**Background**

Small fabrication shops weld short batches of frames and brackets on benches 700 to 900 mm high, and can't find enough welders. They need a robot that is rolled to the bench, set up by its user and rolled away. The product is a cart-mounted cobot welding station: a cart with a six-axis collaborative arm, its controls and a water-cooled MIG/MAG set.

**Goals**

- Reach of 1.3 m from the shoulder axis to the last wrist axis.
- Payload of 10 kg at the tool flange, torch and holder included.
- At least 100 degrees a second at every joint.
- Tool face to ISO 9409-1-50-4-M6.
- The arm holds its pose when power fails. One person can free somebody trapped by it with the motor supply off.
- Parts and labour of at most EUR 32,000 a station, without the welding set.

**Constraints**

- 60 stations a year.
- The cart, with handle and with its wheels turned any way, fits a floor bay of 1.8 x 1.05 m. Arm and hoses are not counted.
- At most 420 kg, for goods lifts.
- No tipping with the loaded arm stretched out over any side.
- It carries this welding set: power source 260 wide, 660 deep, 468 high, 45 kg; cooler 235 x 660 x 305, 22 kg filled; feeder 184 wide, 13 kg, with an open spool 300 x 100 of 16 kg.
- Supply: 400 V three-phase from a 63 A socket, 25 kW at most.
- Welding current must not return through the arm.
- Grinding dust and spatter must stay out of the controls.
- The maker is a small robot-cell builder with a welding and machine shop. No dedicated tool may cost more than EUR 4,000 per shape, and two fitters do all assembly.

---

**What the arm asks of everything else**

1. *Load case.* Arm and torch, stretched out level, load the shoulder with an estimated 205 N m. Torch and holder take about 2.5 kg of the payload. The other 7.5 kg can hang 1.5 m out: 7.5 x 9.81 x 1.5 = 110 N m, so 315 N m in all. The elbow sees about 130 N m. These figures size the joints, the foot and the wheelbase.

**Fitting three things in a row**

2. *Stack the welding set.* The power source stands on the cooler in an open bay 404 mm wide, with 144 mm to spare beside the source. Side by side, with the same spare room, they need 235 mm more length. The cart measures 1,594 mm over handle and turned castors; it would become 1,829 mm and miss the bay.

3. *Arm on a low step.* Cabinet, bay and step stand in line on a 1,420 x 800 frame. The step's top is at 715 mm, which puts the shoulder at 892 mm. On the cabinet's top, at 1,170 mm, the shoulder would be at 1,347 mm. At a 700 mm bench the arm would then reach 1.30 m across instead of 1.44 m, and its weight would sit higher. The price is that the dividing wall limits the base to -110 and +120 degrees.

4. *Feeder over the bay.* It stands on a 30 degree stand, so its outlet points up toward the arm. The torch hose slides through a holder on the forearm; there is no boom.

5. *Stability.* With the castors turned inward, the wheels stand 293 mm from the cart's middle line. With the weight taken as centred, 350 x 9.81 x 0.293 = 1,006 N m holds the cart down against 315 N m. Toward the ends the wheels stand 573 mm from the middle, so the sides decide.

**A frame that is light enough for the lift**

6. *Square steel tube, 38.1 x 3, with folded panels.* Aluminium profile needs brackets and screws at every corner, which costs fitters' time; the shop already welds. Panels are 1.52 mm DC01. At double thickness, 3.9 m² of panel adds 46 kg and could use up the mass allowance. Shelf and step floor are 3.04 mm because units stand on them.

7. *Arm plate, 12.7 mm S235.* Two cross rails carry it across a clear span of 305 mm. Four M8 screws on a 170 mm circle hold the foot. When the estimated worst tilt of 555 N m points at one of them, it takes 555 / (2 x 0.085) = 3.3 kN.

**Six joints from one layout**

8. *Hollow strain wave units.* They leave a way through the middle for the arm's own cables, which outside would snag and catch spatter. Stock reducers, and one layout in three sizes, serve the cost aim.

| | Base, shoulder | Elbow | Wrists |
|---|---|---|---|
| Reducer | size 32, 120:1 | size 25, 120:1 | size 20, 100:1 |
| Motor | 4.3 N m | 2.4 N m | 0.75 N m |
| Rated / peak, N m | 281 / 459 | 140 / 217 | 52 / 107 |
| Brake at output, N m | 600 | 300 | 80 |
| Speed, deg/s | 120 | 180 | 180 |

   Size 25 at the shoulder fails: its mean limit of 140 N m is below the 205 N m of the arm and torch alone. The shoulder motor gives 4.3 x 120 x 0.7 = 361 N m, so the reducer sets that rating. At the wrists 0.75 x 100 x 0.7 = 52 N m, so the motor sets it. At full speed the motors turn at 2,400, 3,600 and 3,000 rpm.

9. *Crossed roller bearings in the reducers carry the tilt.* The estimated worst case is 555 N m at base and shoulder against 580, too close for an estimate, and 217 against 258 at the elbow.

10. *Radial screws couple the bodies.* A bolted face flange would stand outside the 156 mm barrel. Twelve M5 screws at 70 mm radius share 459 / 0.070 = 6.6 kN, or 550 N each. The tilt loads the worst-placed screw more, with 555 / (6 x 0.070) = 1.3 kN. A dowel clocks each coupling and a silicone band covers the screws.

11. *Links.* The upper arm tube is 534 mm long, about 127 mm across tapering to 104. At the shoulder end its 5.5 mm wall sees 459,000 / 61,100 = 7.5 MPa. Trebled at a hole's edge, that is still under half of A356's fatigue strength of about 55 MPa, so strength doesn't set the wall. A bonded tube with two machined ends would add two glue joints; one casting has none.

**Keeping welding current and dust out**

12. *The arm stands insulated* on a 4 mm laminate pad, with glass-epoxy dowels and cup bushes round its screws. No supply above 48 V enters it.

13. *A closed cabinet.* The door and both far covers lie on foam gaskets. A fan blows in through a filter in the door, and air leaves high on the far side. The backplate stands 300 mm behind the door's face, within arm's reach.

**Power, stops and cables**

14. *Mains.* 25,000 / (1.73 x 400) = 36 A. The 63 A plug feeds 16 mm² cores, a main switch and a 50 A breaker for the welding set. A separate 16 A breaker feeds the controls and the arm's 48 V, 42 A supply.

15. *Stop.* A safety relay drops two contactors and two safe lines. Either line alone stops the gate drivers and closes the spring brakes. A key switch on the end wall opens one chosen brake with the motor bus off.

16. *Harness.* A power pair and one signal cable run from drive board to drive board through the joints: 4 mm² to the elbow, 2.5 mm² beyond. Power ends that pass an output tube carry ferrules, so a finished harness can be drawn out again. The torch hose, water hoses and feeder bundle run outside.

**Making 60 a year**

- Frame tubes and handle: sawn, then MAG welded.
- Panels, door and jambs: laser cut and folded. Covers, backplate and its bars, arm plate, stand, tube caps and castor pads: laser cut flat.
- Foot, joint housings, both links and torch bracket: sand cast A356, then machined. Die-casting tools exceed the tool limit. Milled from solid, one shoulder housing starts as a block of 188 x 156 x 173 mm, 13.7 kg. Casting asks for cored rooms and even walls; the links' thick end rings need risers, and chills at the elbow.
- Output flanges, motor shafts, tool housing, tool flange, tube hubs and the ends of the output tubes: turned. Heat sinks: milled.
- Caps and tool pod: sintered PA12, with no mould to pay for.
- Bands: cut from silicone tube. Insulating pad: routed. Boards: etched and placed.
- Bought: reducers, motors, brakes, encoders, bearings, seals, castors, hinges, lock, controller, supplies, switchgear, welding set and torch.

**Assembly and service**

1. Weld the frame, panels, stand, hinges and lock; coat; foam the gaskets.
2. Fit castors, door parts and the pre-wired backplate, then the units in the step.
3. Build each joint on the bench. The reducer's flange enters its guide bore before the magnets reach the stator.
4. Slide in cooler and source; fit feeder and spool.
5. Bolt down the foot and couple the arm outward, drawing each band on before the next body follows; then plug the cables and fit caps, torch, hoses and covers.
6. Test earthing, insulation and stops; calibrate the torch point.

For service, a joint comes apart with screws alone, from the cap side first.

**Check against the brief**

- Reach: met, 728 + 572 + 150 = 1,450 mm against 1,300.
- Payload: missed as a continuous hold at full stretch, where 315 N m exceeds the rated 281. It stays under the 459 peak, for short spells. The elbow isn't shown: its 130 N m is an estimate, 7% under the rated 140, and holds only while the load's centre lies near the flange. Forearm and wrists have to be weighed and the load's distance settled. Before release, the upper arm tube must lose the 150 mm of reach that the brief doesn't ask for, which also lowers the tilt at base and shoulder. An estimated 25 kg, load included, hang beyond the tube, so this sheds 25 x 9.81 x 0.15 = 37 N m and leaves 278. That is only 1% under the rating, so the arm's parts have to be weighed. But with the torch held where it is drawn, the elbow then sinks from 1,242 to 1,148 mm, under the cart's top at 1,170, and the forearm meets the frame when the base turns. The arm's place on the cart and its working poses have to be worked out first, so the model still has the longer tube.
- Speed: 120 and 180 degrees a second by gearing; to be tested under load.
- Tool face: met in screws, recess, pin and the standard's 63 mm across. The flange's own screws need 88 mm, so they sit on a rim 5 mm behind the face. The torch bracket's jacking screw stands 25 mm from the middle, where it still meets the face.
- Holding without power: met, 600 N m against 315 at the shoulder, 300 against 130 at the elbow, and 80 against about 31 at the wrists (16 kg at 0.2 m).
- Freeing a person: provided with the motor bus off, but missed for one person alone: the brakes need the mains to open, and the key on the end wall must be held while the arm moves. Before release, a battery must carry the brakes and their controls, switched in only by hand, since a power cut must still close the brakes. A hold-to-run button on a cord must take over from the held key, so that the other hand can guide the arm. The model has neither yet: the battery's size, its charger and the wiring of both have to be worked out. Whether one hand can move a freed joint, and how fast it sinks, are to be tested.
- Cost: not costed. Stock reducers, one joint layout, sand castings and printed caps serve it, but parts and labour have to be added up against the EUR 32,000 before release.
- Volume and tool limit: no permanent moulds or dies; patterns and fitters' hours not costed. Patterns with their core boxes must be priced against EUR 4,000 a shape, and the hours set against two fitters' year.
- Floor bay: met, 1,594 x 917 mm in 1,800 x 1,050.
- Mass: 350 to 390 kg estimated, with leads and hoses; to be weighed.
- Tipping: met at rest; an emergency stop is to be tested.
- Welding set: fits, 260 x 660 x 773 mm stacked, in a bay of 404 x 800 x 840; the feeder, 184 wide, on a 220 mm stand.
- Supply: the 63 A socket is met: 36 A for 25 kW, and at most 16 A more on the controls' phase, make 52 A. The 25 kW isn't shown: 500 A at 39 V is 19.5 kW and the arm's supply gives 2 kW, so the losses have to be worked out; the draw at full welding current with the arm moving is to be tested.
- Insulation: to be tested.
- Dust: to be tested. A plain mesh would let fine grinding dust into the cabinet, so the door has an IP54 filter fan like the one in the step's cover. Whether its air cools the cabinet has to be worked out.

Still open: the tilt margin at base and shoulder is 4%. It has to be worked out again with the shorter tube and weighed parts.

Weak spots I accept: the joints have no hard stops, so software guards the wall and feeder. Without a boom, the hose limits wrist 3 to half a turn each way. Reducer figures need checking with the supplier. The forearm's elbow ring is at the limit of what its riser feeds, so the first casting is X-rayed.

design.py (build123d, millimetres) builds the pieces and their assembly, and ends with product, the parts list, where each made piece names the folder of its shop programs. Its other words: bodies: what moves as one, the first standing still; joins: how the copies of a body hold; joints: a tree, each at 0 in the pose drawn; stops: copies that meet at the end of a range; couples: gears, screws, belts and cables; rolls: how it runs on the floor; cables: drawn only; order: each copy with the way it comes from, and how far; show: about six seconds of the product at work; along: threaded on before the wire is fixed; yearly: how many are made in a year; spec: the ratings, loads, sizes and flows of such a product; drives: what moves each axis; tools: tool points with their payload. Part 1 of 5:

FILE: design.py
"""Cart-mounted cobot welding station: a welded steel cart, a six-axis arm and a water-cooled MIG/MAG set."""

import math
from types import SimpleNamespace

from build123d import *


# ---------------------------------------------------------------- screws
PITCH = {3: 0.5, 4: 0.7, 5: 0.8, 6: 1.0, 8: 1.25}
TAP_DRILL = {3: 2.5, 4: 3.3, 5: 4.2, 6: 5.0, 8: 6.8}
CLEARANCE = {3: 3.4, 4: 4.5, 5: 5.5, 6: 6.6, 8: 9.0}
CAP_HEAD = {3: 5.5, 4: 7.0, 5: 8.5, 6: 10.0, 8: 13.0}  # ISO 4762
KEY = {3: 2.5, 4: 3, 5: 4, 6: 5, 8: 6}
SUNK_HEAD = 2.24  # ISO 10642, times the thread
SUNK_BY = 0.4  # a countersunk head lies this far under a round skin
LEAD_IN, DRAFT = 0.5, 0.025

# ---------------------------------------------------------------- cart
CART_L, CART_W = 1420, 800
FRAME_Z, SHELF_Z, STEP_Z, TOP_Z = 200, 330, 715, 1170
CABINET_X, WALL_X = 585, 1027  # where the cabinet and the dividing wall end
TUBE, TUBE_WALL, TUBE_R = 38.1, 3, 4  # 1.5 inch square tube
THIN, COVER_T, THICK, PLATE, PAD_T, ARM_PLATE_T = 1.52, 1.9, 3.04, 4.76, 9.53, 12.7  # stock gauges
FLOOR_Z = FRAME_Z + TUBE
CROSS_L = CART_W - 2 * TUBE
POST_L = TOP_Z - TUBE - FLOOR_Z
CABINET_L = CABINET_X - 2 * TUBE
BAY_L = WALL_X - TUBE - CABINET_X
STEP_L = CART_L - TUBE - WALL_X
STEP_POST_L = STEP_Z - ARM_PLATE_T - FLOOR_Z
STEP_H = STEP_POST_L - TUBE
BAY_X = CABINET_X + BAY_L / 2
# Roof, walls and floors are seam sealed all round, corners included, before the coat
PAN_FLANGE = 25  # panels are folded pans, stitch welded flush between the tubes; drawn touching, without the fit-up gap that the weld bridges
STUD_L, STUD_FLANGE, STUD_HOLE = 12, (13, 1), 7  # M5; lugs and clips are clamped on the bare flange, not on the coat
GLAND_HOLE, GLAND_PITCH, GLAND_Z = 25.5, 60, 266  # M25 glands under the shelf
SHELF_GLANDS = [(BAY_X + side * 165, 690) for side in (-1, 1)]
MAINS_D, MAINS_HOLE, MAINS_Y, MAINS_Z = 28, 40.5, 260, 300  # H07RN-F 5G16 through an M40 gland in the end wall
RELEASE_AT, HOOK_Y, HOOK = (100, 1000), (270, 530), (25, 6, 200, 110, 70)  # brake release and cable hooks on the end wall: bar, drop, reach, lip
# The far covers lie over their openings on a foam gasket, and hang on shouldered studs while their nuts are off
COVER_LAP, COVER_STUD_OUT, COVER_GAP, COVER_STUD_L = 33, 24, 3, 15
COVER_STUD_END, COVER_STUD_PITCH = 60, 200  # along every edge: from the opening's corner, and the most from stud to stud
SEAL_FOAM, SEAL_SQUEEZED = (8, 6), 4.2  # gaskets of door and covers: width and height
COVER_FOAM = 4.5
FILTER_FRAME, FILTER_CUT, FILTER_DEEP = 150, 125, 18
GRIP = (120, 32, 12)
HANDLE_D, HANDLE_WALL, HANDLE_L, HANDLE_OUT = 31.75, 2, 480, 130
CASTOR_AT, CASTOR_PAD, CASTOR_HOLES = (92, 62), (144, 112), (105, 80)
WHEEL_D, WHEEL_W, WHEEL_HUB_D, CASTOR_TRAIL, CASTOR_PLATE = 150, 44, 112, 45, (140, 110, 4)
CASTOR_H = FRAME_Z - PAD_T
PEDAL_AT, PEDAL_TURN = (-26, 0, -36), 20

# door, with places from the middle of its face
DOOR_GAP, DOOR_DEPTH, DOOR_OPENS = 3, 20, 110
DOOR_W, DOOR_H = CABINET_L - 2 * DOOR_GAP, POST_L - 2 * DOOR_GAP
DOOR_Z = FLOOR_Z + POST_L / 2
PIVOT_IN, PIVOT_BACK, HINGE_Z = 10, 8, 300  # concealed hinges
# Four folded jambs make a gutter behind the door's edge; their blades press into its gasket and stop it
JAMB_Y, JAMB_SIDE, JAMB_TOP = 24.5, 33, 16
JAMB_H = JAMB_Y + COVER_T - THIN - SEAL_SQUEEZED
# The door's face is plain, so its rod lock is turned with a double-bit key from under the floor
LOCK_AT, LOCK_ROD, LOCK_HOLE, LOCK_GUIDES = (CABINET_X - TUBE - 50, 54), 10, 18.5, [z + 22 for z in (-HINGE_Z, HINGE_Z)]
KEEPER_PIN, KEEPER_AT = 8, 16  # each keeper's pin stands straight before the rod
LATCH_R, LATCH_T, LATCH_RISE, LATCH_ANGLES = 26, 8, 3, (-58, -110, -145)  # a hook: its back, where its ramp begins, and its tip
HMI, HMI_CUT, HMI_SCREEN, HMI_AT = (276, 218), (259, 201), (222, 125), (0, 234)
BUTTON_HOLE, BUTTON_PITCH, BUTTON_ROW, STOP_AT = 22.3, 50, (-110, 60), (93, 58)
KEY_NOTCH, KEY_REACH = 3.2, 24.1  # IEC 60947-5-1: a notch above each 22 mm hole takes the head's lug, so that it can't turn
ISOLATOR_AT, ISOLATOR_PLATE = (-190, 392), 64
ISOLATOR_BODY, ISOLATOR_LUGS = (68, 64, 72, 4), ((-22, -38), (22, 38))  # the switch stands on the backplate, in line with its handle
ISOLATOR_SHAFT, ISOLATOR_PIN, ISOLATOR_TIP, ISOLATOR_CUP = 6, 3, 16, (18, 13, 24)  # its shaft ends in the handle's cup, this far behind the door's face
FAN_AT, FAN_OPENING, FAN_DEEP = (-6, -320), 114, 50

# The backplate stands within a forearm's reach of the door; air and cables pass over and under it
BACKPLATE, BACKPLATE_Y, BACKPLATE_Z, BACKPLATE_SCREW_Z = (500, 800), 300, 725, (-370, 0, 370)
BAR_W, BAR_X, BAR_HOLE_AT = 36, 45, 10  # two upright bars carry it: width, middle from the cabinet's side, holes from that middle
RAIL_L, RAIL_Z, DUCT_Z, RAIL_SCREW_X = 420, (215, -15, -245), (100, -130), 200
EARTH_AT = (-110, -365)
LARGE_CLIP, SMALL_CLIP, CLIP_T, CLIP_ARM = 30, 18, 2.5, 11  # P-clips: bores, band with its lining, bore to screw
# units on the floor of the step: middle (x, y), then length, width, height
CONTROLLER = (1220, 190), (250, 220, 130)
ARM_SUPPLY = (1225, 580), (127, 278, 84)
RESISTOR = (1342, 580), (60, 215, 30)
PLUG_R, GAS_PLUG_R = 56, 9  # CEE 63 A and the gas line's quick plug
LUG = 12  # their studs stand this far outside their cases

# feeder stand
STAND_X, STAND_Y, STAND_W, STAND_TILT = 528, 305, 220, 30
STAND_L, STAND_HEEL, STAND_SLOPE, STAND_BAR, STAND_BULGE = WALL_X - STAND_X, 34, 476, 50, 13
FEEDER_SCREWS = [(s, y) for s in (270, 440) for y in (-55, 55)]  # along the slope and across it

# welding set
COOLER, COOLER_X, COOLER_Y, COOLER_LUGS = (235, 660, 305), BAY_X - 8, 88, (160, 560)
SOURCE, SOURCE_Y, SOURCE_BROW, SOURCE_SLOPE, SOURCE_NOSE = (260, 660, 468), 78, 312, 62, (55, 16)
SOURCE_TAB_X = 70
FEEDER_W, FEEDER_BACK, FEEDER_FRONT, FEEDER_H = 184, 224, 492, (352, 196)
OUTLET_AT, FEEDER_WATER = (-10, 65), ((-62, 68), (26, 104))  # the Euro torch connector and the water couplings on the feeder's front
SPOOL_D, SPOOL_W, SPOOL_BORE, SPOOL_AT = 300, 100, 52, (58, 30, 182)

# ---------------------------------------------------------------- arm
ARM_AT = (1220, CART_W / 2)
SHOULDER_Z, UPPER_ARM, FOREARM = 177, 728, 572
HEADING, UPPER_SLOPE, FORE_SLOPE, WRIST_SLOPE, WRIST_SWING = -5, 28.7, 135.3, 90, -79.5
PAYLOAD = 10

# A joint's frame: z along its axis toward the cap
JOINT_GAP, BAND_T, FIT, COUPLING_FIT, BOND = 0.5, 2, 0.04, 0.1, 0.1
DECK_T, CAP_WALL, DECK_EDGE = 7, 2.5, 0.7
CAP_GAP, GASKET = 2.2, (2, 3)  # sponge cord, squeezed by a good quarter between the cap and the cast rim
REAR_BEARING, BEARING_FLANGE, FLANGE_RECESS = (20, 32, 7), (35, 1.5), 36.5  # F6804, held both ways: it takes the wave generator's thrust
FRONT_BEARING = (17, 23, 4)  # 6703, free to slide in the wave generator
TAIL_BEARING, TAIL_END = (17, 23, 4), 2.4  # 6703 on the shaft's tail, free to slide in the output's encoder ring, which it centres
SEAL_W, SEAL_GRIP, COLLAR_L, OUTPUT_PROUD, GEAR_STEP = 5, 0.3, 6, 3, 3
GUIDE_PLAY = 0.2  # the reducer's flange runs in this bore before the rotor's magnets reach the stator
CABLE_TUBE, CABLE_TUBE_WALL, SHAFT_BORE, SHAFT_FLATS, FLATS_PLAY = 14.287, 1, 15, 17.6, 0.2
TUBE_END, TUBE_PRESS = 14, 0.02  # the output tube's ends are turned true; one is pressed into the hub
TAIL_D, TAIL_PITCH, TAIL_THREAD, TAIL_RELIEF = 19.9, 1, 5, (18.4, 2)  # M20 x 1 for the motor's encoder ring, which is also the shaft's nut
RING_NUT, RING_SKIRT, BRAKE_BORE = (-6.5, -2.1), 26, 33  # that nut's two faces from the brake's back, and the skirt that holds the tail bearing
HUB_BORE, HUB_COLLAR, HUB_SPIGOT, HUB_SEAT = 12, (19, 1.5), 7, 8  # the hub in each output flange
RING_HUB, RING_SCREW_Z, TUBE_STOP = (22, 9.5), 6.3, 8.5  # the output's encoder ring, from the brake's back
CLOCK_PIN, CLOCK_IN, CLOCK_AT, CLOCK_SLOT = (4, 10), 6, 3.5, 6  # a dowel in each spigot enters a slot in the port's mouth
STACK_GRIP = 14  # what an M3 x 20 clamps in brake, cap and board
BOARD_T, BOARD_HOLE, MODULE = 2.4, 16, (68, 24, 1.6)  # the drive boards, and the encoder's board
BUS_D, SIGNAL_D = 3.4, 1.4  # six cores for CAN, the logic's supply and the two safe lines; brake and encoder leads
CORES = (("red", 1), ("black", -1), ("violet", 0))  # plus, minus and the signal cable
CORE_R, GRIP_BITE, GRIP_PRESS = 2.5, 0.85, 1  # a grip's three holes: their circle, and their share of a core's diameter; its oversize in its seat
TIE_EYE, TIE_INSET, TIE_REACH, TIE_TAP = (5.5, 1), 3, 9.5, 8  # a cable tie on each spigot's end: its eye, from the bore to its screw, from there to the cores
SINK_W, SINK_FROM, SINK_LEG, SINK_CORNER, SINK_SCREW, SINK_TAP = 45, 13, 9, 5, (4, 16), 7  # the heat sink under a large board's transistors
PAD_L, PAD_GAP, PAD_FREE, PAD_NOTCHES = 28, 2.8, 3, ((26, 31), (-19, 14))  # the pad's notches spare the taller parts beside the shunts
PILLAR_PCD, PILLAR_LOW, PILLAR_HIGH = 62, 6, 5
PILLAR_ANGLES, BRAKE_ANGLES = (60, 180, 300), (0, 120, 240)
# A drive board is a disc with a nose toward the port. power: the pin rows of its keyed sockets, which open toward +x; plugs: its upright latching sockets.
# pitch: between the poles of bus and motor, from minus to plus; mouth: ahead of the pins, and above the board; core, lead: the wires of bus and motor
# terminals: place and pitch of the two screw terminals for the cores that come through the output tube, whose ferrules pass where no power plug does
# window: cored in the housing, for the motor's plug
LARGE_BOARD = SimpleNamespace(  # XT60 (16 x 8.3) and MR60 (20.4 x 8.4), 30 A and 60 A at peak; 4 and 2.5 mm2 PTFE
    name="Large drive board", d=88, nose=(50, 26), power={"port": (37, 14), "motor": (37, -10)}, pitch=(-7.2, 6.5), mouth=(16.5, 4.2), core=3.2, lead=2.6,
    terminals=(-22, 17, -13), window=(24, 11), plugs={"tube": (-9, 30), "port": (5, 30), "brake": (25, 25), "encoder": (26, -25)})
SMALL_BOARD = SimpleNamespace(  # XT30 (10.4 x 5.3) and MR30 (15.5 x 5.3), 15 A and 30 A at peak; 2.5 and 1.5 mm2 PTFE
    name="Drive board", d=70, nose=(40, 21), power={"port": (27, 10), "motor": (27, -9)}, pitch=(5, 3.5), mouth=(13.2, 2.6), core=2.6, lead=2.2,
    terminals=(-19, 12, 7), window=(19, 8), plugs={"tube": (-8.5, 24.5), "port": (5, 24.5), "brake": (17, 17), "encoder": (6, -19)})
PLUG_H, CONTACT_AT = 4.3, 3


def joint_size(**sizes):
    """One size of joint, with the levels along its axis that follow from its parts."""
    j = SimpleNamespace(**sizes)
    j.r, j.port_r, j.neck_r = j.d / 2, j.d / 2 - 0.5, j.d / 2 - BAND_T
    j.seat = j.gear_out - j.front  # the reducer's flange seats here
    j.gear_end = j.seat + j.gear_depth
    j.pilot_d, j.stator_seat = j.gear_body + j.pilot_play, j.motor_d + BOND
    j.input = j.gear_end + 3
    j.stack_top = j.deck - DECK_T - 2 - j.winding
    j.stack_low = j.stack_top - j.stack
    j.bearing = j.deck - REAR_BEARING[2]
    j.brake_top = j.deck + j.brake_h
    j.board = j.brake_top + PILLAR_LOW + MODULE[2] + PILLAR_HIGH
    j.lip_d, j.collar_d = j.gear_d + 1.5, j.gear_d - 11
    j.flange_face = -j.front - JOINT_GAP - j.neck
    j.face = -j.front - j.proud  # the reducer's output face
    j.floor = j.face - j.web  # the heads of the output's screws seat here
    j.hub_top = j.face + HUB_COLLAR[1] + FRONT_BEARING[2] + LEAD_IN
    j.tube_low, j.tube_top = j.hub_top - HUB_SEAT, j.brake_top + TUBE_STOP
    j.lead_z = j.deck - DECK_T - 0.5 - j.drive.window[1] / 2
    j.coupling = [360 / j.coupling_n * (k + 0.5) for k in range(j.coupling_n)]
    j.cap_screws = [s * a for a in j.cap_angles for s in (1, -1)]
    return j


# Reducers: stock high-torque hollow units of the hat type, the largest that go into these housings: sizes 32, 25 and 20, with flanges of 142, 110 and 90.
# The output of each stands out into the next port
# gear_nm: the reducer's torque at 2000 rpm, its limit for mean torque, for repeated peaks and for a stop; tilt: its crossed roller bearing's moment
# rated and peak: what motor and board give at 70 percent, or the reducer's mean and repeated limits where these are lower; core: the power cores in its tube
SHOULDER = joint_size(
    name="Shoulder", d=156, band_bore=149.5, front=95, port=110, neck=14, bore=140, wall=5, deck=-2, blend=16, cap_from=-24, cap_arc=102, cap_r=69, cap_angles=(45, 95, 155),
    coupling_n=12, coupling_m=5, coupling_l=16, proud=14.5, web=8, rim=4.5,
    gear=32, ratio=120, gear_d=142, gear_t=14, gear_pcd=132, gear_n=12, gear_m=5, gear_l=25, gear_body=115, gear_nose=115, pilot_play=COUPLING_FIT, gear_depth=8, gear_out=39,
    out_d=97, out_pcd=80, out_n=12, out_m=6, out_l=16, in_d=54, in_pcd=45, in_n=6, in_m=4, gear_nm=(178, 281, 459, 892), tilt=580, rated=281, peak=459, gear_grams=(2200, 850, 350),
    motor_d=115, stack=25, winding=6.5, slots=24, poles=28, gap_d=87, rotor_bore=72, motor_nm=4.3, motor_grams=(560, 300, 330),
    brake_d=100, brake_h=22, brake_pcd=88, brake_nm=5, brake_grams=620, drive=LARGE_BOARD, core=LARGE_BOARD.core)
ELBOW = joint_size(
    name="Elbow", d=116, band_bore=109.5, front=94, port=110, neck=12, bore=102, wall=4, deck=-8, blend=22, cap_from=-8, cap_arc=82, cap_r=50, cap_angles=(40, 140),
    coupling_n=12, coupling_m=4, coupling_l=12, proud=8, web=7, rim=4.5,
    gear=25, ratio=120, gear_d=110, gear_t=14, gear_pcd=102, gear_n=12, gear_m=4, gear_l=25, gear_body=90, gear_nose=85, pilot_play=FIT, gear_depth=8, gear_out=36,
    out_d=76, out_pcd=62, out_n=12, out_m=5, out_l=16, in_d=42, in_pcd=35.5, in_n=6, in_m=3, gear_nm=(87, 140, 217, 395), tilt=258, rated=140, peak=217, gear_grams=(1300, 450, 200),
    motor_d=85, stack=23, winding=5.5, slots=18, poles=20, gap_d=63, rotor_bore=51, motor_nm=2.4, motor_grams=(290, 170, 190),
    brake_d=82, brake_h=18, brake_pcd=72, brake_nm=2.5, brake_grams=370, drive=LARGE_BOARD, core=SMALL_BOARD.core)
WRIST = joint_size(
    name="Wrist", d=96, band_bore=90, front=62, port=87.5, neck=12, bore=83, wall=4, deck=-5, blend=12, cap_from=-10, cap_arc=70, cap_r=41, cap_angles=(42, 140),
    coupling_n=8, coupling_m=4, coupling_l=12, proud=1.5, web=7, rim=13,
    gear=20, ratio=100, gear_d=90, gear_t=7, gear_pcd=84, gear_n=12, gear_m=3, gear_l=12, gear_body=74, gear_nose=74, pilot_play=FIT, gear_depth=11, gear_out=18,
    out_d=62, out_pcd=48, out_n=8, out_m=4, out_l=12, in_d=36, in_pcd=30, in_n=4, in_m=3, gear_nm=(52, 64, 107, 191), tilt=187, rated=52, peak=107, gear_grams=(520, 200, 90),
    motor_d=70, stack=10, winding=5, slots=18, poles=20, gap_d=51, rotor_bore=40, motor_nm=0.75, motor_grams=(95, 65, 70),
    brake_d=70, brake_h=14, brake_pcd=62, brake_nm=0.8, brake_grams=190, drive=SMALL_BOARD, core=SMALL_BOARD.core)
GEAR_BORE, GEAR_SLEEVE = 21, 29  # the wave generator's hollow shaft
POCKET_W, POCKET_DEEP, POCKET_SPANS = 9, 32, ((54, 86), (104, 146), (166, 194), (214, 256), (274, 306))  # cored between the shoulder's ribs

FOOT_D, FOOT_PCD, FOOT_PAD_T, FOOT_SEAT, FOOT_POCKET, FOOT_BOLT_HOLE, FOOT_DOWEL = 200, 170, 4, 14, 17, 10.5, 8
FOOT_H = SHOULDER_Z - SHOULDER.front - JOINT_GAP - FOOT_PAD_T
FOOT_FLARE = ((100, 5), (97, 13), (90, 27), (82, 43), (79, 53))  # radius, height
FOOT_CORE_R, FOOT_PAD_D, ARM_CABLE_HOLE = 74, (201, 25.3), 40
CUP, CUP_FLOOR = (16.6, 13.6, 12), 2  # an insulating cup round each bolt's head
FOOT_BOLTS, FOOT_DOWELS = (45, 135, 225, 315), (90, 270)
LINK_WALL = 4.5
UPPER_TUBE_R, UPPER_FLARE = (63.5, 52), 22
UPPER_TUBE_L = UPPER_ARM - SHOULDER.port + SHOULDER.neck - ELBOW.port + ELBOW.neck
FOREARM_R, FOREARM_PORT, FOREARM_DROP, FOREARM_COLLAR = (56.5, 41), 59, 10, 10
FOREARM_END = FOREARM - WRIST.port  # the wrist's port ends here
HATCH_Z, HATCH_D, HATCH_PCD, HATCH_ANGLES = -52, 50, 62, (60, 180, 300)  # the cable hatch behind the elbow
HATCH_FLAT, HATCH_WALL = 60, 7  # its flat reaches so far along the forearm
HOLDER_AT, HOLDER_Z, HOLDER_SPREAD, HOLDER_T, HOLDER_RING = 35, 4.5, 18, 3, (22, 30, 72)  # the hose holder behind the forearm's collar
TOOL_L, TOOL_BORE, TOOL_PCD, TOOL_SCREWS = 55.5, 62, 74, 6
TOOL_FLANGE_D, TOOL_FLANGE_T, TOOL_RIM_T = 88, 10, 5  # its screws sit on the rim, behind the tool's face
ISO_PCD, ISO_FACE, ISO_RECESS, ISO_PIN, ISO_PIN_DEEP, ISO_ANGLES = 50, 63, 31.5, 6, 6, (45, 135, 225, 315)  # ISO 9409-1-50-4-M6
TOOL_BOARD_D, TOOL_BOARD_T, TOOL_BOARD_HOLES, TOOL_BOARD_ANGLES, SPACER_L = 56, 2, 46, (90, 270), 4
TOOL_POWER, TOOL_PLUGS = (-22, 0), {"bus": (-9, 15), "socket": (18, -4), "button": (18, 10)}
POD_W, POD_H, POD_FROM, POD_L, POD_SCREW_Y, POD_SCREW_Z = 102, 70, 17, 37, 12, 35.5
POD_HOLE = 13  # passes the plugs of the socket's and the button's leads
BRACKET_D, BRACKET_T, BRACKET_SEAT, PIN_SLOT, JACK_AT, BLANK_TAP = 84, 13, 6.5, (1, 7), 25, 10
BRACKET_ARM = ((-2, 10, 0, 46, 28), (10, 44, 25, 42, 33), (42, 85, 48, 38, 37), (70, 112, 58, 36, 39), (94, 127, 68, 35, 41))  # x, z, lean, depth and width of its sections
CLAMP_AT, CLAMP_D, CLAMP_L, CLAMP_BORE, CLAMP_SLIT, CLAMP_SCREW_R, CLAMP_NOTCH = (134, 110), 64, 42, 40, 1.6, 25.5, 9.525
TORCH_PIN_R = 24.5  # a dowel in the clamp clocks the torch
TORCH_TILT, NECK_BEND, NECK_D, NECK_R, NOZZLE_L = 22, 32, 21, 120, 98

UP, DOWN = (Align.CENTER, Align.CENTER, Align.MIN), (Align.CENTER, Align.CENTER, Align.MAX)
CUT = Mode.SUBTRACT


# ================================================================ features
def polar(r, angle, z=0):
    return Vector(r * math.cos(math.radians(angle)), r * math.sin(math.radians(angle)), z)


def evenly(count, start=0):
    return [start + 360 * k / count for k in range(count)]


def grid(x, y):
    return [(a * x / 2, b * y / 2) for a in (-1, 1) for b in (-1, 1)]


def frame(origin, z, x):
    return Plane(origin, x_dir=x, z_dir=z).location


def broken(outline):
    """An outline whose corners (x, y, c) are chamfered by c."""
    points = []
    for before, corner, after in zip(outline[-1:] + outline[:-1], outline, outline[1:] + outline[:1]):
        if len(corner) == 2:
            points += [tuple(corner)] * (math.dist(corner, before[:2]) > 0.001)
            continue
        for other in (before, after):
            share = corner[2] / math.dist(corner[:2], other[:2])
            points.append((corner[0] + (other[0] - corner[0]) * share, corner[1] + (other[1] - corner[1]) * share))
    return points


def shape(outline, plane=Plane.XY, radius=0):
    points = broken(list(outline))
    if sum(a[0] * b[1] - b[0] * a[1] for a, b in zip(points, points[1:] + points[:1])) < 0:
        points.reverse()
    with BuildSketch(plane) as sketch:
        Polygon(*points, align=None)
        if radius:
            fillet(sketch.vertices(), radius)
    return sketch.sketch


def turned(outline, mode=Mode.ADD, at=Location()):
    """Revolves an outline of (radius, z) about the z axis of at."""
    revolve(at * shape(outline, Plane.XZ), Axis.Z.located(at), mode=mode)


def rod(d, low, high, mode=Mode.ADD):
    with Locations((0, 0, low)):
        Cylinder(d / 2, high - low, align=UP, mode=mode)


def ring(outside, inside, low, high, mode=Mode.ADD):
    turned([(inside / 2, low), (outside / 2, low), (outside / 2, high), (inside / 2, high)], mode)


def block(x, y, z, mode=Mode.ADD):
    with Locations((x[0], y[0], z[0])):
        Box(x[1] - x[0], y[1] - y[0], z[1] - z[0], align=Align.MIN, mode=mode)


def slab(size, low, high, radius, mode=Mode.ADD, at=(0, 0)):
    extrude(shape([(at[0] + a * size[0] / 2, at[1] + b * size[1] / 2) for a, b in ((-1, -1), (1, -1), (1, 1), (-1, 1))], Plane.XY.offset(low), radius), high - low, mode=mode)


def ridged(r, z, at=Location()):
    """Cuts a cast face to draft: it falls to both sides from a ridge along x."""
    roof = [(-r - 1, z - (r + 1) * DRAFT), (0, z), (r + 1, z - (r + 1) * DRAFT), (r + 1, z + 12), (-r - 1, z + 12)]
    extrude(at * shape(roof, Plane.YZ), r + 1, both=True, mode=CUT)


def drilled(places, d, depth):
    """Holes that go down each place's z."""
    with Locations(*places):
        Cylinder(d / 2, depth, align=DOWN, mode=CUT)


def drill_depth(m, depth):
    return depth + 2.5 * PITCH[m]


def tapped(places, m, depth):
    drilled(places, m, depth)
    drilled(places, TAP_DRILL[m], drill_depth(m, depth))


def countersunk(places, m, depth):
    """For ISO 10642 heads, which lie SUNK_BY under each place."""
    drilled(places, CLEARANCE[m], depth)
    mouth = SUNK_HEAD * m / 2 + SUNK_BY + 0.3
    with Locations(*[place * Pos(0, 0, 0.3) for place in places]):
        Cone(CLEARANCE[m] / 2, mouth, mouth - CLEARANCE[m] / 2, align=DOWN, mode=CUT)


def circle_of(pcd, angles, z, flipped=False):
    return [Pos(polar(pcd / 2, a, z)) * Rot(180 * flipped, 0, 0) for a in angles]


def coupling_places(j, r, at=Location()):
    """The radial screws of a coupling, at radius r. at: the middle of the port's mouth, z out of it."""
    return [at * frame(polar(r, a, -j.neck / 2), polar(1, a), (0, 0, 1)) for a in j.coupling]


def coupling_grip(j):
    return j.coupling_l + SUNK_BY - (j.neck_r - j.bore / 2)


def clock_place(j, at):
    """Where the dowel of a coupling leaves its spigot."""
    return at * frame(((j.bore - COUPLING_FIT) / 2, 0, -CLOCK_AT), (1, 0, 0), (0, 0, 1))


def pin_hole(place):
    """Reamed to the pin's depth, and drilled a little further."""
    r, floor = CLOCK_PIN[0] / 2, -CLOCK_IN - 0.5
    turned([(0, 0), (r, 0), (r, -CLOCK_IN), (r - 0.1, -CLOCK_IN), (r - 0.1, floor), (0, floor - 1.1)], CUT, place)


def port_features(j, at):
    """The mouth of a port: the band's neck, the bore for a flange or spigot, the screw holes and the dowel's slot."""
    turned([(j.neck_r, -j.neck), (j.r + 0.2, -j.neck), (j.r + 0.2, 1), (j.neck_r, 1)], CUT, at)
    turned([(0, -j.neck), (j.bore / 2, -j.neck), (j.bore / 2, -LEAD_IN), (j.bore / 2 + 2 * LEAD_IN, LEAD_IN), (0, LEAD_IN)], CUT, at)
    countersunk(coupling_places(j, j.neck_r, at), j.coupling_m, j.neck_r - j.bore / 2 + 1)
    half = (CLOCK_PIN[0] + FIT) / 2
    with Locations(at):
        block((j.bore / 2 - 1, j.r), (-half, half), (-CLOCK_SLOT, 1), CUT)


# ================================================================ arm: made pieces
def port_of(j):
    return frame((j.port, 0, 0), (1, 0, 0), (0, 0, 1))


ALONG_X = frame((0, 0, 0), (1, 0, 0), (0, 0, 1))


def above_rim(j, lift=0):
    """The side view of all that lies above the housing's rim: level behind, rising in an arc over the port."""
    centre, r, top = (j.cap_from, j.deck + j.cap_arc), j.cap_arc - lift, j.deck + j.cap_arc + 20
    with BuildSketch(Plane.XZ) as sketch:
        with BuildLine():
            Polyline((centre[0] + r, centre[1]), (centre[0] + r, top), (-j.d, top), (-j.d, j.deck + lift), (centre[0], j.deck + lift))
            CenterArc(centre, r, -90, 90)
        make_face()
    return sketch.sketch


def housing_skin(j, stock=0):
    """Barrel and side port, blended in the crook."""
    with BuildPart() as skin:
        with Locations((0, 0, -j.front - stock)):
            Cylinder(j.r, j.front + stock + 1, align=UP, rotation=(0, 0, 180))
        with BuildSketch(Plane.YZ):
            Circle(j.port_r)
        extrude(amount=j.port + stock)
        fillet([e for e in skin.edges() if e.geom_type not in (GeomType.LINE, GeomType.CIRCLE) and e.center().Z < j.deck], j.blend)
    return skin.part


def port_room(j, past=1):
    """The cored room between the barrel and the port's mouth, through which the cables pass."""
    inner, ledge, shoulder = j.port_r - j.wall, j.bore / 2 - 2.5, j.port - j.neck - 4
    with BuildPart() as room:
        turned([(0, -j.r), (inner, -j.r), (inner, shoulder - inner + ledge), (ledge, shoulder), (ledge, j.port + past), (0, j.port + past)], at=ALONG_X)
        rod(j.d - 3, -j.d, j.deck, CUT)
        block((-j.d, j.r / 2), (-j.d, j.d), (-j.d, j.deck), CUT)
        block((-j.d, j.cap_from), (-j.d, j.d), (-j.d, j.d), CUT)
    return room.part


def rib_pockets(j):
    with BuildSketch(Plane.XY.offset(j.deck)) as sketch:
        for start, end in POCKET_SPANS:
            with BuildLine(mode=Mode.PRIVATE) as arc:
                CenterArc((0, 0), j.r - j.wall - POCKET_W / 2 - 1, start + 3, end - start - 6)
            SlotArc(arc.line.edge(), POCKET_W)
    return sketch.sketch


def lead_window(j):
    """From the winding room into the port. It passes the motor's leads with their plug on."""
    with BuildPart() as way_out:
        with BuildSketch(Plane.YZ.offset(j.motor_d / 2 - 6)):
            with Locations((0, j.lead_z)):
                RectangleRounded(*j.drive.window, 3)
        extrude(amount=j.r - j.motor_d / 2 + 6)
    return way_out.part


def sink_foot(j):
    return j.brake_d / 2 + 0.5


def sink_screws(j, z):
    return [Pos(sink_foot(j) + SINK_SCREW[0], side * SINK_SCREW[1], z) for side in (-1, 1)]


def housing_holes(j):
    """Tapped holes as (places, thread, depth): reducer, brake, cap, heat sink."""
    return [(circle_of(j.gear_pcd, evenly(j.gear_n, 180 / j.gear_n), j.seat, True), j.gear_m, j.gear_l - j.gear_t + 2 * PITCH[j.gear_m]),
            (circle_of(j.brake_pcd, BRAKE_ANGLES, j.deck), 3, DECK_T + 1),
            (circle_of(2 * j.cap_r, j.cap_screws, j.deck), 3, DECK_T + 0.5),
            *[(sink_screws(j, j.deck), 3, SINK_TAP)] * (j.drive is LARGE_BOARD)]


def housing_bores(j):
    """Seal on its shoulder, guide for the reducer's flange, its pilot, stator, winding room, rear bearing: (radius, z) from the front face in."""
    guide, seat, recess = (j.gear_d + GUIDE_PLAY) / 2, REAR_BEARING[1] / 2, FLANGE_RECESS / 2
    step = [(j.pilot_d / 2, j.gear_end + 1), (j.stator_seat / 2, j.gear_end + 1, LEAD_IN)] * (j.pilot_d > j.stator_seat + 1)
    return [(j.lip_d / 2 + LEAD_IN, -j.front), (j.lip_d / 2, LEAD_IN - j.front), (j.lip_d / 2, SEAL_W - j.front), (guide, SEAL_W - j.front), (guide, j.seat), (j.pilot_d / 2, j.seat, LEAD_IN), *step,
            (j.stator_seat / 2, j.stack_top), (j.motor_d / 2 - 2, j.stack_top), (j.motor_d / 2 - 2, j.deck - DECK_T), (seat, j.deck - DECK_T),
            (seat, j.deck - BEARING_FLANGE[1], 0.3), (recess, j.deck - BEARING_FLANGE[1]), (recess, j.deck)]


def housing(j):
    with BuildPart() as part:
        add(housing_skin(j))
        extrude(above_rim(j), j.d, both=True, mode=CUT)
        add(port_room(j), mode=CUT)
        if j is SHOULDER:
            extrude(rib_pockets(j), -POCKET_DEEP, mode=CUT)
        turned([(0, -j.front), *housing_bores(j), (0, j.deck)], CUT)
        port_features(j, port_of(j))
        add(lead_window(j), mode=CUT)
        for places, m, depth in housing_holes(j):
            tapped(places, m, depth)
    return part.part


def make_shoulder_housing():
    return housing(SHOULDER)


def make_elbow_housing():
    return housing(ELBOW)


def make_wrist_housing():
    return housing(WRIST)


def capsule(r, length):
    with BuildSketch(Plane.XY) as sketch:
        with BuildLine():
            CenterArc((0, 0), r, 90, 90)
            Polyline((-r, 0), (length, 0), (length, r), (0, r))
        make_face()
    return sketch.sketch


def cap(j):
    """The ball corner of a joint, on pillars that stand on the deck."""
    feet = circle_of(2 * j.cap_r, j.cap_screws, j.deck)
    with BuildPart() as pillars:
        with Locations(*feet):
            Cylinder(4.4, j.d, align=UP)
        revolve(capsule(j.port_r - 1, j.port), Axis.X, mode=Mode.INTERSECT)
    with BuildPart() as rim:
        revolve(capsule(j.port_r + 1, j.port), Axis.X)
        revolve(capsule(j.port_r - j.wall - DECK_EDGE, j.port), Axis.X, mode=CUT)
        extrude(above_rim(j, CAP_GAP + 0.2), j.d, both=True, mode=CUT)
        block((-j.d, j.cap_from), (-j.d, j.d), (-j.d, j.d), CUT)
    with BuildPart() as part:
        revolve(capsule(j.port_r, j.port), Axis.X)
        revolve(capsule(j.port_r - CAP_WALL, j.port), Axis.X, mode=CUT)
        extrude(above_rim(j, CAP_GAP), j.d, both=True, mode=Mode.INTERSECT)
        add(pillars.part - rim.part)
        with Locations(*feet):
            rod(CLEARANCE[3], 0, STACK_GRIP, CUT)
            rod(6.2, STACK_GRIP, j.d, CUT)
    return part.part


def make_shoulder_cap():
    return cap(SHOULDER)


def make_elbow_cap():
    return cap(ELBOW)


def make_wrist_cap():
    return cap(WRIST)


def flange_outside(j):
    """From the face that enters the next port back to the collar that the seal runs on."""
    r = (j.bore - COUPLING_FIT) / 2
    return [(r, j.flange_face, LEAD_IN), (r, -j.front - JOINT_GAP, LEAD_IN), (j.collar_d / 2, -j.front - JOINT_GAP), (j.collar_d / 2, COLLAR_L - j.front, 1)]


def flange_inside(j):
    """From the collar in: clearance round the reducer, pilot on its output, bore for the hub."""
    pilot, clear, ledge = (j.out_d + FIT) / 2, j.gear_nose / 2 + 0.5, j.face + OUTPUT_PROUD - 0.5
    return [(clear, COLLAR_L - j.front), (clear, ledge), (pilot, ledge, LEAD_IN), (pilot, j.face), (FRONT_BEARING[0] / 2, j.face, LEAD_IN), (FRONT_BEARING[0] / 2, j.floor)]


def flange_front(j):
    """From the screws' seat out: it lies in a recess, or on a crown that stands in the next port."""
    r = j.bore / 2 - j.rim
    return [(r, j.floor), (r, j.flange_face, LEAD_IN)] if j.floor > j.flange_face else [(r, j.floor, 1), (r, j.flange_face)]


def flange_mouth(j):
    return Pos(0, 0, -j.front - JOINT_GAP)


def output_flange(j):
    with BuildPart() as part:
        turned([*flange_outside(j), *flange_inside(j), *flange_front(j)])
        drilled(circle_of(j.out_pcd, evenly(j.out_n), j.face), CLEARANCE[j.out_m], j.web)
        tapped(coupling_places(j, j.bore / 2, flange_mouth(j)), j.coupling_m, coupling_grip(j) + 1.5 * PITCH[j.coupling_m])
        pin_hole(clock_place(j, flange_mouth(j)))
    return part.part


HUB_L = HUB_COLLAR[1] + FRONT_BEARING[2] + LEAD_IN


def hub_outlines():
    """Outside from the journal's end to the spigot's, and inside back again; z = 0 on the output flange."""
    journal, spigot, collar, seat = FRONT_BEARING[0] / 2, (FRONT_BEARING[0] + FIT) / 2, HUB_COLLAR[0] / 2, (TUBE_END - TUBE_PRESS) / 2
    return ([(journal, HUB_L, 0.3), (journal, HUB_COLLAR[1]), (collar, HUB_COLLAR[1]), (collar, 0), (spigot, 0), (spigot, -HUB_SPIGOT, 0.3)],
            [(HUB_BORE / 2 + 1.5, -HUB_SPIGOT), (HUB_BORE / 2 + 0.4, 1 - HUB_SPIGOT), (HUB_BORE / 2, 3 - HUB_SPIGOT), (HUB_BORE / 2, HUB_L - HUB_SEAT), (seat, HUB_L - HUB_SEAT), (seat, HUB_L, 0.3)])


def make_tube_hub():
    """Carries the rotor's front bearing and the output tube; the cores leave through a grip in its flared mouth."""
    outside, inside = hub_outlines()
    with BuildPart() as part:
        turned(outside + inside)
    return part.part


def make_shoulder_output_flange():
    return output_flange(SHOULDER)


def make_elbow_output_flange():
    return output_flange(ELBOW)


def make_wrist_output_flange():
    return output_flange(WRIST)


def shaft_levels(j):
    """Front face, rotor shoulder, end of the drum, screw seats and tail."""
    return j.input - 2, max(j.stack_low - 2, j.input), j.stack_top + 2, j.input + 7, j.brake_top + TAIL_END


def shaft_outside(j):
    front, shoulder, drum, _, tail = shaft_levels(j)
    seat, journal, nose = (j.rotor_bore - FIT) / 2, REAR_BEARING[0] / 2, tail - TAIL_BEARING[2]
    return [(seat + 2.5, front, 0.3), (seat + 2.5, shoulder), (seat, shoulder), (seat, drum, LEAD_IN), (journal + 1.5, drum), (journal + 1.5, j.bearing),
            (journal, j.bearing), (journal, j.deck - 1), (TAIL_D / 2, j.deck - 0.5), (TAIL_D / 2, nose, 0.6), (TAIL_BEARING[0] / 2, nose), (TAIL_BEARING[0] / 2, tail, 0.3)]


def motor_shaft(j):
    front, _, drum, seats, tail = shaft_levels(j)
    pilot, run_out = (j.in_d + FIT) / 2, tail - TAIL_BEARING[2] - TAIL_THREAD
    with BuildPart() as part:
        turned([*shaft_outside(j), (SHAFT_BORE / 2, tail), (SHAFT_BORE / 2, j.input), (pilot, j.input), (pilot, front, 0.3)])
        ring(TAIL_D + 1, TAIL_RELIEF[0], run_out - TAIL_RELIEF[1], run_out, CUT)
        screws = circle_of(j.in_pcd, evenly(j.in_n, 180 / j.in_n), j.bearing)
        drilled(screws, CLEARANCE[j.in_m], j.bearing - j.input)
        drilled(screws, CAP_HEAD[j.in_m] + 0.5, j.bearing - seats)
        for side in (-1, 1):  # flats that drive the brake's hub
            block((-12, 12), sorted((side * SHAFT_FLATS / 2, side * 12)), (j.deck + 1, tail), CUT)
    return part.part


def make_shoulder_motor_shaft():
    return motor_shaft(SHOULDER)


def make_elbow_motor_shaft():
    return motor_shaft(ELBOW)


def make_wrist_motor_shaft():
    return motor_shaft(WRIST)


TUBE_TURNED = HUB_SEAT + 0.5


def output_tube(j):
    """Carries the output's angle back to the encoder, and shields the cables from the spinning shaft. The hub holds one end, the tail bearing the other."""
    bore, end, skin, low, high = CABLE_TUBE / 2 - CABLE_TUBE_WALL, TUBE_END / 2, CABLE_TUBE / 2, j.tube_low + TUBE_TURNED, j.tube_top - TUBE_TURNED
    with BuildPart() as part:
        turned([(bore, j.tube_low), (end, j.tube_low, 0.3), (end, low), (skin, low), (skin, high), (end, high), (end, j.tube_top, 0.3), (bore, j.tube_top)])
    return part.part


def make_shoulder_output_tube():
    return output_tube(SHOULDER)


def make_elbow_output_tube():
    return output_tube(ELBOW)


def make_wrist_output_tube():
    return output_tube(WRIST)


def band(j):
    """Its bore is about 2 percent under the neck that it grips."""
    with BuildPart() as part:
        ring(j.d, j.band_bore, -j.neck, 0)
    return part.part


def make_shoulder_band():
    return band(SHOULDER)


def make_elbow_band():
    return band(ELBOW)


def make_wrist_band():
    return band(WRIST)


def drive_board(board):
    with BuildPart() as part:
        with BuildSketch():
            Circle(board.d / 2)
            Rectangle(board.nose[0], 2 * board.nose[1], align=(Align.MIN, Align.CENTER))
            Circle(BOARD_HOLE / 2, mode=CUT)
        extrude(amount=BOARD_T)
        drilled(circle_of(PILLAR_PCD, PILLAR_ANGLES, BOARD_T), 3.2, BOARD_T)
    return part.part


def make_large_drive_board():
    return drive_board(LARGE_BOARD)


def make_drive_board():
    return drive_board(SMALL_BOARD)


def sink_steps(j):
    """Its underside clears the encoder's reader and then the brake: (how far out, level) of each step."""
    return [(MODULE[0] / 2 + 0.5, j.board - PILLAR_HIGH + 0.5), (sink_foot(j), j.brake_top + 0.5)]


def sink_plan(j):
    back, half = sink_foot(j) + SINK_LEG, SINK_W / 2
    return [(SINK_FROM, -half), (back, -half, SINK_CORNER), (back, half, SINK_CORNER), (SINK_FROM, half)]


def heat_sink(j):
    """Reaches under the transistors and leads their heat past the brake into the housing's deck, where it stands on thermal paste."""
    with BuildPart() as part:
        extrude(shape(sink_plan(j), Plane.XY.offset(j.deck)), j.board - PAD_GAP - j.deck)
        for reach, level_z in sink_steps(j):
            block((0, reach), (-SINK_W, SINK_W), (j.deck, level_z), CUT)
        with Locations(*sink_screws(j, j.deck)):
            rod(CLEARANCE[3], 0, STACK_GRIP, CUT)
            rod(6.2, STACK_GRIP, j.d, CUT)
    return part.part


def make_shoulder_heat_sink():
    return heat_sink(SHOULDER)


def make_elbow_heat_sink():
    return heat_sink(ELBOW)


FOOT_ROOM = [(SHOULDER.bore / 2 - 2.5, FOOT_H), (SHOULDER.bore / 2 - 2.5, FOOT_H - SHOULDER.neck), (FOOT_CORE_R, 0)]


def foot_skin():
    r, shoulder = SHOULDER.port_r, FOOT_H - SHOULDER.neck
    with BuildPart() as part:
        with BuildSketch(Plane.XZ):
            with BuildLine():
                Spline(*FOOT_FLARE, (r + 0.4, shoulder))
                Polyline((r + 0.4, shoulder), (r, FOOT_H), (0, FOOT_H), (0, 0), (FOOT_D / 2, 0), FOOT_FLARE[0])
            make_face()
        revolve(axis=Axis.Z)
    return part.part


def make_foot():
    with BuildPart() as part:
        add(foot_skin())
        turned([(0, FOOT_H), *FOOT_ROOM, (0, 0)], CUT)
        port_features(SHOULDER, Pos(0, 0, FOOT_H))
        with BuildSketch(Plane.XY.offset(FOOT_SEAT)):
            with PolarLocations(FOOT_PCD / 2 + 15, len(FOOT_BOLTS), FOOT_BOLTS[0]):
                SlotCenterToCenter(30, FOOT_POCKET)
        extrude(amount=FOOT_H, mode=CUT)
        drilled(circle_of(FOOT_PCD, FOOT_BOLTS, FOOT_SEAT), FOOT_BOLT_HOLE, FOOT_SEAT)
        drilled(circle_of(FOOT_PCD, FOOT_DOWELS, 0, True), FOOT_DOWEL, FOOT_H / 2 + 10)
    return part.part


def make_insulating_pad():
    """Keeps the welding current out of the arm, and carries its socket."""
    with BuildPart() as part:
        ring(*FOOT_PAD_D, 0, FOOT_PAD_T)
        drilled(circle_of(FOOT_PCD, FOOT_BOLTS, FOOT_PAD_T), FOOT_BOLT_HOLE, FOOT_PAD_T)
        drilled(circle_of(FOOT_PCD, FOOT_DOWELS, FOOT_PAD_T), FOOT_DOWEL + 0.3, FOOT_PAD_T)
    return part.part


UPPER_MOUTHS = Pos(0, 0, SHOULDER.neck), frame((0, 0, UPPER_TUBE_L - ELBOW.neck), (0, 0, -1), (1, 0, 0))


def spigot_wall(j):
    return math.ceil(coupling_grip(j)) + 1


def tie_place(j, mouth):
    """On a spigot's end, midway between two radial screws: z out of the end, x toward the axis."""
    angle = -360 / j.coupling_n
    return mouth * frame(polar(j.bore / 2 - spigot_wall(j) + TIE_INSET, angle, -j.neck), (0, 0, -1), polar(-1, angle))


def upper_tube_skin():
    low, high = SHOULDER.neck + JOINT_GAP, UPPER_TUBE_L - ELBOW.neck - JOINT_GAP
    return [(SHOULDER.port_r, low), (SHOULDER.port_r, low + 4), (UPPER_TUBE_R[0] + 4, low + 11), (UPPER_TUBE_R[0], low + UPPER_FLARE), (UPPER_TUBE_R[1], high)]


def upper_tube_room(past=0):
    a, b = SHOULDER.bore / 2 - spigot_wall(SHOULDER), ELBOW.bore / 2 - spigot_wall(ELBOW)
    return [(b, UPPER_TUBE_L + past), (b, UPPER_TUBE_L - 18), (UPPER_TUBE_R[1] - LINK_WALL, UPPER_TUBE_L - 40), (a, SHOULDER.neck + UPPER_FLARE), (a, -past)]


def make_upper_arm_tube():
    skin, a, b = upper_tube_skin(), (SHOULDER.bore - COUPLING_FIT) / 2, (ELBOW.bore - COUPLING_FIT) / 2
    with BuildPart() as part:
        turned([(a, 0, LEAD_IN), (a, skin[0][1]), *skin, (b, skin[-1][1]), (b, UPPER_TUBE_L, LEAD_IN), *upper_tube_room()])
        for j, mouth in zip((SHOULDER, ELBOW), UPPER_MOUTHS):
            drilled(coupling_places(j, j.bore / 2, mouth), j.coupling_m, spigot_wall(j) + 1)
            pin_hole(clock_place(j, mouth))
            tapped([tie_place(j, mouth)], 3, TIE_TAP)
    return part.part


FOREARM_MOUTHS = Pos(0, 0, FOREARM_PORT), frame((FOREARM_END, 0, 0), (-1, 0, 0), (0, 0, -1))
HOLDER, HOLDER_TAP = FOREARM_MOUTHS[1] * Pos(0, 0, HOLDER_Z) * Rot(0, 0, HOLDER_AT), 8.5
HOLDER_SCREWS = [frame(polar(WRIST.port_r, side * HOLDER_SPREAD), polar(1, side * HOLDER_SPREAD), (0, 0, 1)) for side in (-1, 1)]


def forearm_body(wall, top):
    """The ball of the elbow with its port, and the taper that runs to the wrist; with wall, the room inside."""
    r = ELBOW.port_r - wall
    with BuildPart() as part:
        revolve(frame((0, 0, -FOREARM_DROP), (-1, 0, 0), (0, 0, 1)) * capsule(r, top + FOREARM_DROP), Axis.Z)
        for x, z, radius in ((0, -FOREARM_DROP, FOREARM_R[0]), (FOREARM_END - FOREARM_COLLAR, 0, FOREARM_R[1])):
            with BuildSketch(frame((x, 0, z), (1, 0, 0), (0, 0, -1))):
                Circle(radius - wall)
        loft(ruled=True)
    return part.part


def forearm_skin():
    spigot = (WRIST.bore - COUPLING_FIT) / 2
    with BuildPart() as part:
        add(forearm_body(0, FOREARM_PORT))
        block((-60, HATCH_FLAT), (-60, 60), (-80, HATCH_Z), CUT)
        turned([(0, FOREARM_COLLAR + 4), (FOREARM_R[1] - 2, FOREARM_COLLAR + 4), (WRIST.port_r, FOREARM_COLLAR - 2), (WRIST.port_r, JOINT_GAP), (spigot, JOINT_GAP),
                (spigot, -WRIST.neck, LEAD_IN), (0, -WRIST.neck)], at=FOREARM_MOUTHS[1])
    return part.part

def forearm_room(past=1):
    ledge, inner = ELBOW.bore / 2 - 2.5, WRIST.bore / 2 - spigot_wall(WRIST)
    with BuildPart() as part:
        add(forearm_body(LINK_WALL, FOREARM_PORT - ELBOW.neck - 6))
        block((-60, HATCH_FLAT + LINK_WALL), (-60, 60), (-80, HATCH_Z + HATCH_WALL), CUT)
        rod(2 * ledge, FOREARM_PORT - ELBOW.neck - 8, FOREARM_PORT + past)
        rod(HATCH_D, HATCH_Z - past, HATCH_Z + 10)
        turned([(0, FOREARM_COLLAR + 1), (inner, FOREARM_COLLAR + 1), (inner, -WRIST.neck - past), (0, -WRIST.neck - past)], at=FOREARM_MOUTHS[1])
    return part.part


def make_forearm():
    with BuildPart() as part:
        add(forearm_skin())
        add(forearm_room(), mode=CUT)
        port_features(ELBOW, FOREARM_MOUTHS[0])
        drilled(coupling_places(WRIST, WRIST.bore / 2, FOREARM_MOUTHS[1]), WRIST.coupling_m, spigot_wall(WRIST) + 1)
        pin_hole(clock_place(WRIST, FOREARM_MOUTHS[1]))
        tapped([tie_place(WRIST, FOREARM_MOUTHS[1])], 3, TIE_TAP)
        drilled(circle_of(HATCH_PCD, HATCH_ANGLES, HATCH_Z, True), 3, 8)
        tapped([HOLDER * place for place in HOLDER_SCREWS], 4, HOLDER_TAP)
    return part.part


def make_forearm_cap():
    with BuildPart() as part:
        with Locations((0, 0, -FOREARM_DROP)):
            Sphere(ELBOW.port_r)
        block((-60, 60), (-60, 60), (HATCH_Z, 60), CUT)
        with BuildPart(mode=CUT):
            with Locations((0, 0, -FOREARM_DROP)):
                Sphere(ELBOW.port_r - CAP_WALL)
            rod(HATCH_D, -80, 0, Mode.INTERSECT)
        with Locations(*circle_of(HATCH_PCD, HATCH_ANGLES, HATCH_Z, True)):
            rod(CLEARANCE[3], 0, 2.5, CUT)
            rod(6.2, 2.5, 20, CUT)
    return part.part


# The tool end's frame: z along wrist 3 from the mouth of its port, x toward the torch.
TOOL_MOUTH = Rot(180, 0, 0)
POD_SCREWS = [frame((math.sqrt(WRIST.port_r**2 - POD_SCREW_Y**2), y, POD_SCREW_Z), (1, 0, 0), (0, 0, 1)) for y in (-POD_SCREW_Y, POD_SCREW_Y)]
POD_CABLE = frame((WRIST.port_r, 0, POD_SCREW_Z), (1, 0, 0), (0, 0, 1))


def make_tool_housing():
    with BuildPart() as part:
        turned([(WRIST.bore / 2 - 3, 0), (WRIST.port_r, 0), (WRIST.port_r, TOOL_L, 2), (TOOL_BORE / 2, TOOL_L, LEAD_IN), (TOOL_BORE / 2, POD_SCREW_Z - 8), (WRIST.bore / 2 - 3, POD_SCREW_Z - 16)])
        port_features(WRIST, TOOL_MOUTH)
        tapped(circle_of(TOOL_PCD, evenly(TOOL_SCREWS, 30), TOOL_L), 4, 8.5)
        with Locations(*POD_SCREWS):
            rod(3, 0, 2, CUT)
        tapped(POD_SCREWS, 3, 7.5)
        drilled([POD_CABLE], POD_HOLE, 20)
    return part.part


def tool_flange_outline():
    spigot = (TOOL_BORE - FIT) / 2
    return [(0, -4), (spigot, -4, LEAD_IN), (spigot, 0), (TOOL_FLANGE_D / 2, 0, LEAD_IN), (TOOL_FLANGE_D / 2, TOOL_RIM_T, 1), (ISO_FACE / 2, TOOL_RIM_T), (ISO_FACE / 2, TOOL_FLANGE_T, 1), (ISO_RECESS / 2, TOOL_FLANGE_T, LEAD_IN),
            (ISO_RECESS / 2, TOOL_FLANGE_T - 6), (0, TOOL_FLANGE_T - 6)]


TOOL_BOARD_SCREWS, TOOL_BOARD_TAP = circle_of(TOOL_BOARD_HOLES, TOOL_BOARD_ANGLES, -4, True), 7.5


def make_tool_flange():
    with BuildPart() as part:
        turned(tool_flange_outline())
        drilled(circle_of(ISO_PCD, ISO_ANGLES, TOOL_FLANGE_T), 6, TOOL_FLANGE_T + 4)
        drilled(circle_of(ISO_PCD, [0], TOOL_FLANGE_T), ISO_PIN, ISO_PIN_DEEP)
        drilled(circle_of(ISO_PCD, [0], TOOL_FLANGE_T), ISO_PIN - 0.2, ISO_PIN_DEEP + 1)
        drilled(circle_of(TOOL_PCD, evenly(TOOL_SCREWS, 30), TOOL_RIM_T), CLEARANCE[4], TOOL_RIM_T)
        tapped(TOOL_BOARD_SCREWS, 3, TOOL_BOARD_TAP)
    return part.part


def make_tool_board():
    with BuildPart() as part:
        rod(TOOL_BOARD_D, 0, TOOL_BOARD_T)
        drilled(circle_of(TOOL_BOARD_HOLES, TOOL_BOARD_ANGLES, TOOL_BOARD_T), 3.2, TOOL_BOARD_T)
    return part.part


def make_tool_pod():
    """A hood on the tool housing, for the free-drive button and the tool socket."""
    def hood(wall):
        with BuildSketch(Plane.XY.offset(POD_FROM + wall)) as sketch:
            Circle(POD_H - wall)
            with Locations((2, 0)):
                Rectangle(POD_H, POD_W - 2 * wall, align=(Align.MIN, Align.CENTER), mode=Mode.INTERSECT)
            fillet(sketch.vertices().sort_by(Axis.X)[-2:], 8 - wall)
        return sketch.sketch

    with BuildPart() as part:
        extrude(hood(0), POD_L)
        fillet(part.faces().sort_by(Axis.Z)[-1].edges() + part.faces().sort_by(Axis.Z)[0].edges(), 2)
        extrude(hood(CAP_WALL), POD_L - 2 * CAP_WALL, mode=CUT)
        with Locations(*POD_SCREWS):
            rod(9, -4, POD_H - WRIST.port_r - 0.5)
            rod(CLEARANCE[3], -5, STACK_GRIP, CUT)
            rod(6.2, STACK_GRIP, POD_H, CUT)
        rod(2 * WRIST.port_r, 0, TOOL_L, CUT)
        drilled([POD_SOCKET], 8.2, CAP_WALL)
        drilled([POD_BUTTON], 8.2, CAP_WALL)
    return part.part


POD_SOCKET = frame((54, 24, POD_FROM), (0, 0, -1), (1, 0, 0))
POD_BUTTON = frame((33, POD_W / 2, POD_SCREW_Z), (0, 1, 0), (1, 0, 0))

# The bracket's frame: z out of the tool flange, x toward the torch. The torch's: z along its body, from the middle of the clamp.
CLAMP = frame((CLAMP_AT[1], 0, CLAMP_AT[0]), (-math.sin(math.radians(TORCH_TILT)), 0, math.cos(math.radians(TORCH_TILT))), (math.cos(math.radians(TORCH_TILT)), 0, math.sin(math.radians(TORCH_TILT))))
CLAMP_SCREW = CLAMP * frame((CLAMP_SCREW_R, -8, 0), (0, -1, 0), (1, 0, 0))
BRACKET_JACK = Pos(0, JACK_AT, 0) * Rot(180, 0, 0)  # a screw in this hole pushes the bracket off the flange
BRACKET_BLANKS = frame((72.5, -10, 133), (-1, -0.8, 1.3), (0.8, -1, 0)), frame((70, -19.5, 112), (0, -1, 0), (1, 0, 0))  # two bright screws close the holes for a seam sensor's holder
TORCH_PIN = frame((0, TORCH_PIN_R, -CLAMP_L / 2), (0, 0, -1), (1, 0, 0))


def bracket_blank():
    """Disc, leaning arm and clamp ring, as cast."""
    with BuildPart() as part:
        turned([(0, 0), (BRACKET_D / 2, 0), (BRACKET_D / 2, BRACKET_T, 2), (0, BRACKET_T)])
        ridged(BRACKET_D / 2, BRACKET_T - 0.2)
        for x, z, lean, deep, wide in BRACKET_ARM:
            with BuildSketch(Pos(x, 0, z) * Rot(0, lean, 0)):
                Ellipse(deep / 2, wide / 2)
        loft()
        turned([(0, -CLAMP_L / 2), (CLAMP_D / 2, -CLAMP_L / 2, 2), (CLAMP_D / 2, CLAMP_L / 2, 2), (0, CLAMP_L / 2)], at=CLAMP)
    return part.part


def make_torch_bracket():
    with BuildPart() as part:
        add(bracket_blank())
        rod(ISO_RECESS - FIT, -4, 0)
        with BuildSketch():  # the dowel only clocks the bracket, so its hole is a slot
            with Locations((ISO_PCD / 2, 0)):
                SlotCenterToCenter(PIN_SLOT[0], ISO_PIN + FIT)
        extrude(amount=PIN_SLOT[1], mode=CUT)
        with Locations(*circle_of(ISO_PCD, ISO_ANGLES, 0)):
            rod(CLEARANCE[6], 0, BRACKET_SEAT, CUT)
            rod(CAP_HEAD[6] + 1, BRACKET_SEAT, CLAMP_AT[0], CUT)
        with Locations(CLAMP):
            rod(CLAMP_BORE, -CLAMP_L, CLAMP_L, CUT)
            block((0, CLAMP_D), (-CLAMP_SLIT / 2, CLAMP_SLIT / 2), (-CLAMP_L, CLAMP_L), CUT)
        with Locations(CLAMP_SCREW):
            rod(CLAMP_NOTCH, 0, 20, CUT)
            block((0, 10), (-CLAMP_NOTCH / 2, CLAMP_NOTCH / 2), (0, 20), CUT)
            rod(CLEARANCE[5], -8, 0, CUT)
            rod(5, -32, -8, CUT)
        pin_hole(CLAMP * TORCH_PIN)
        drilled([BRACKET_JACK], 8, BRACKET_T)
        countersunk(BRACKET_BLANKS, 4, 3)
        tapped(BRACKET_BLANKS, 4, BLANK_TAP)
    return part.part
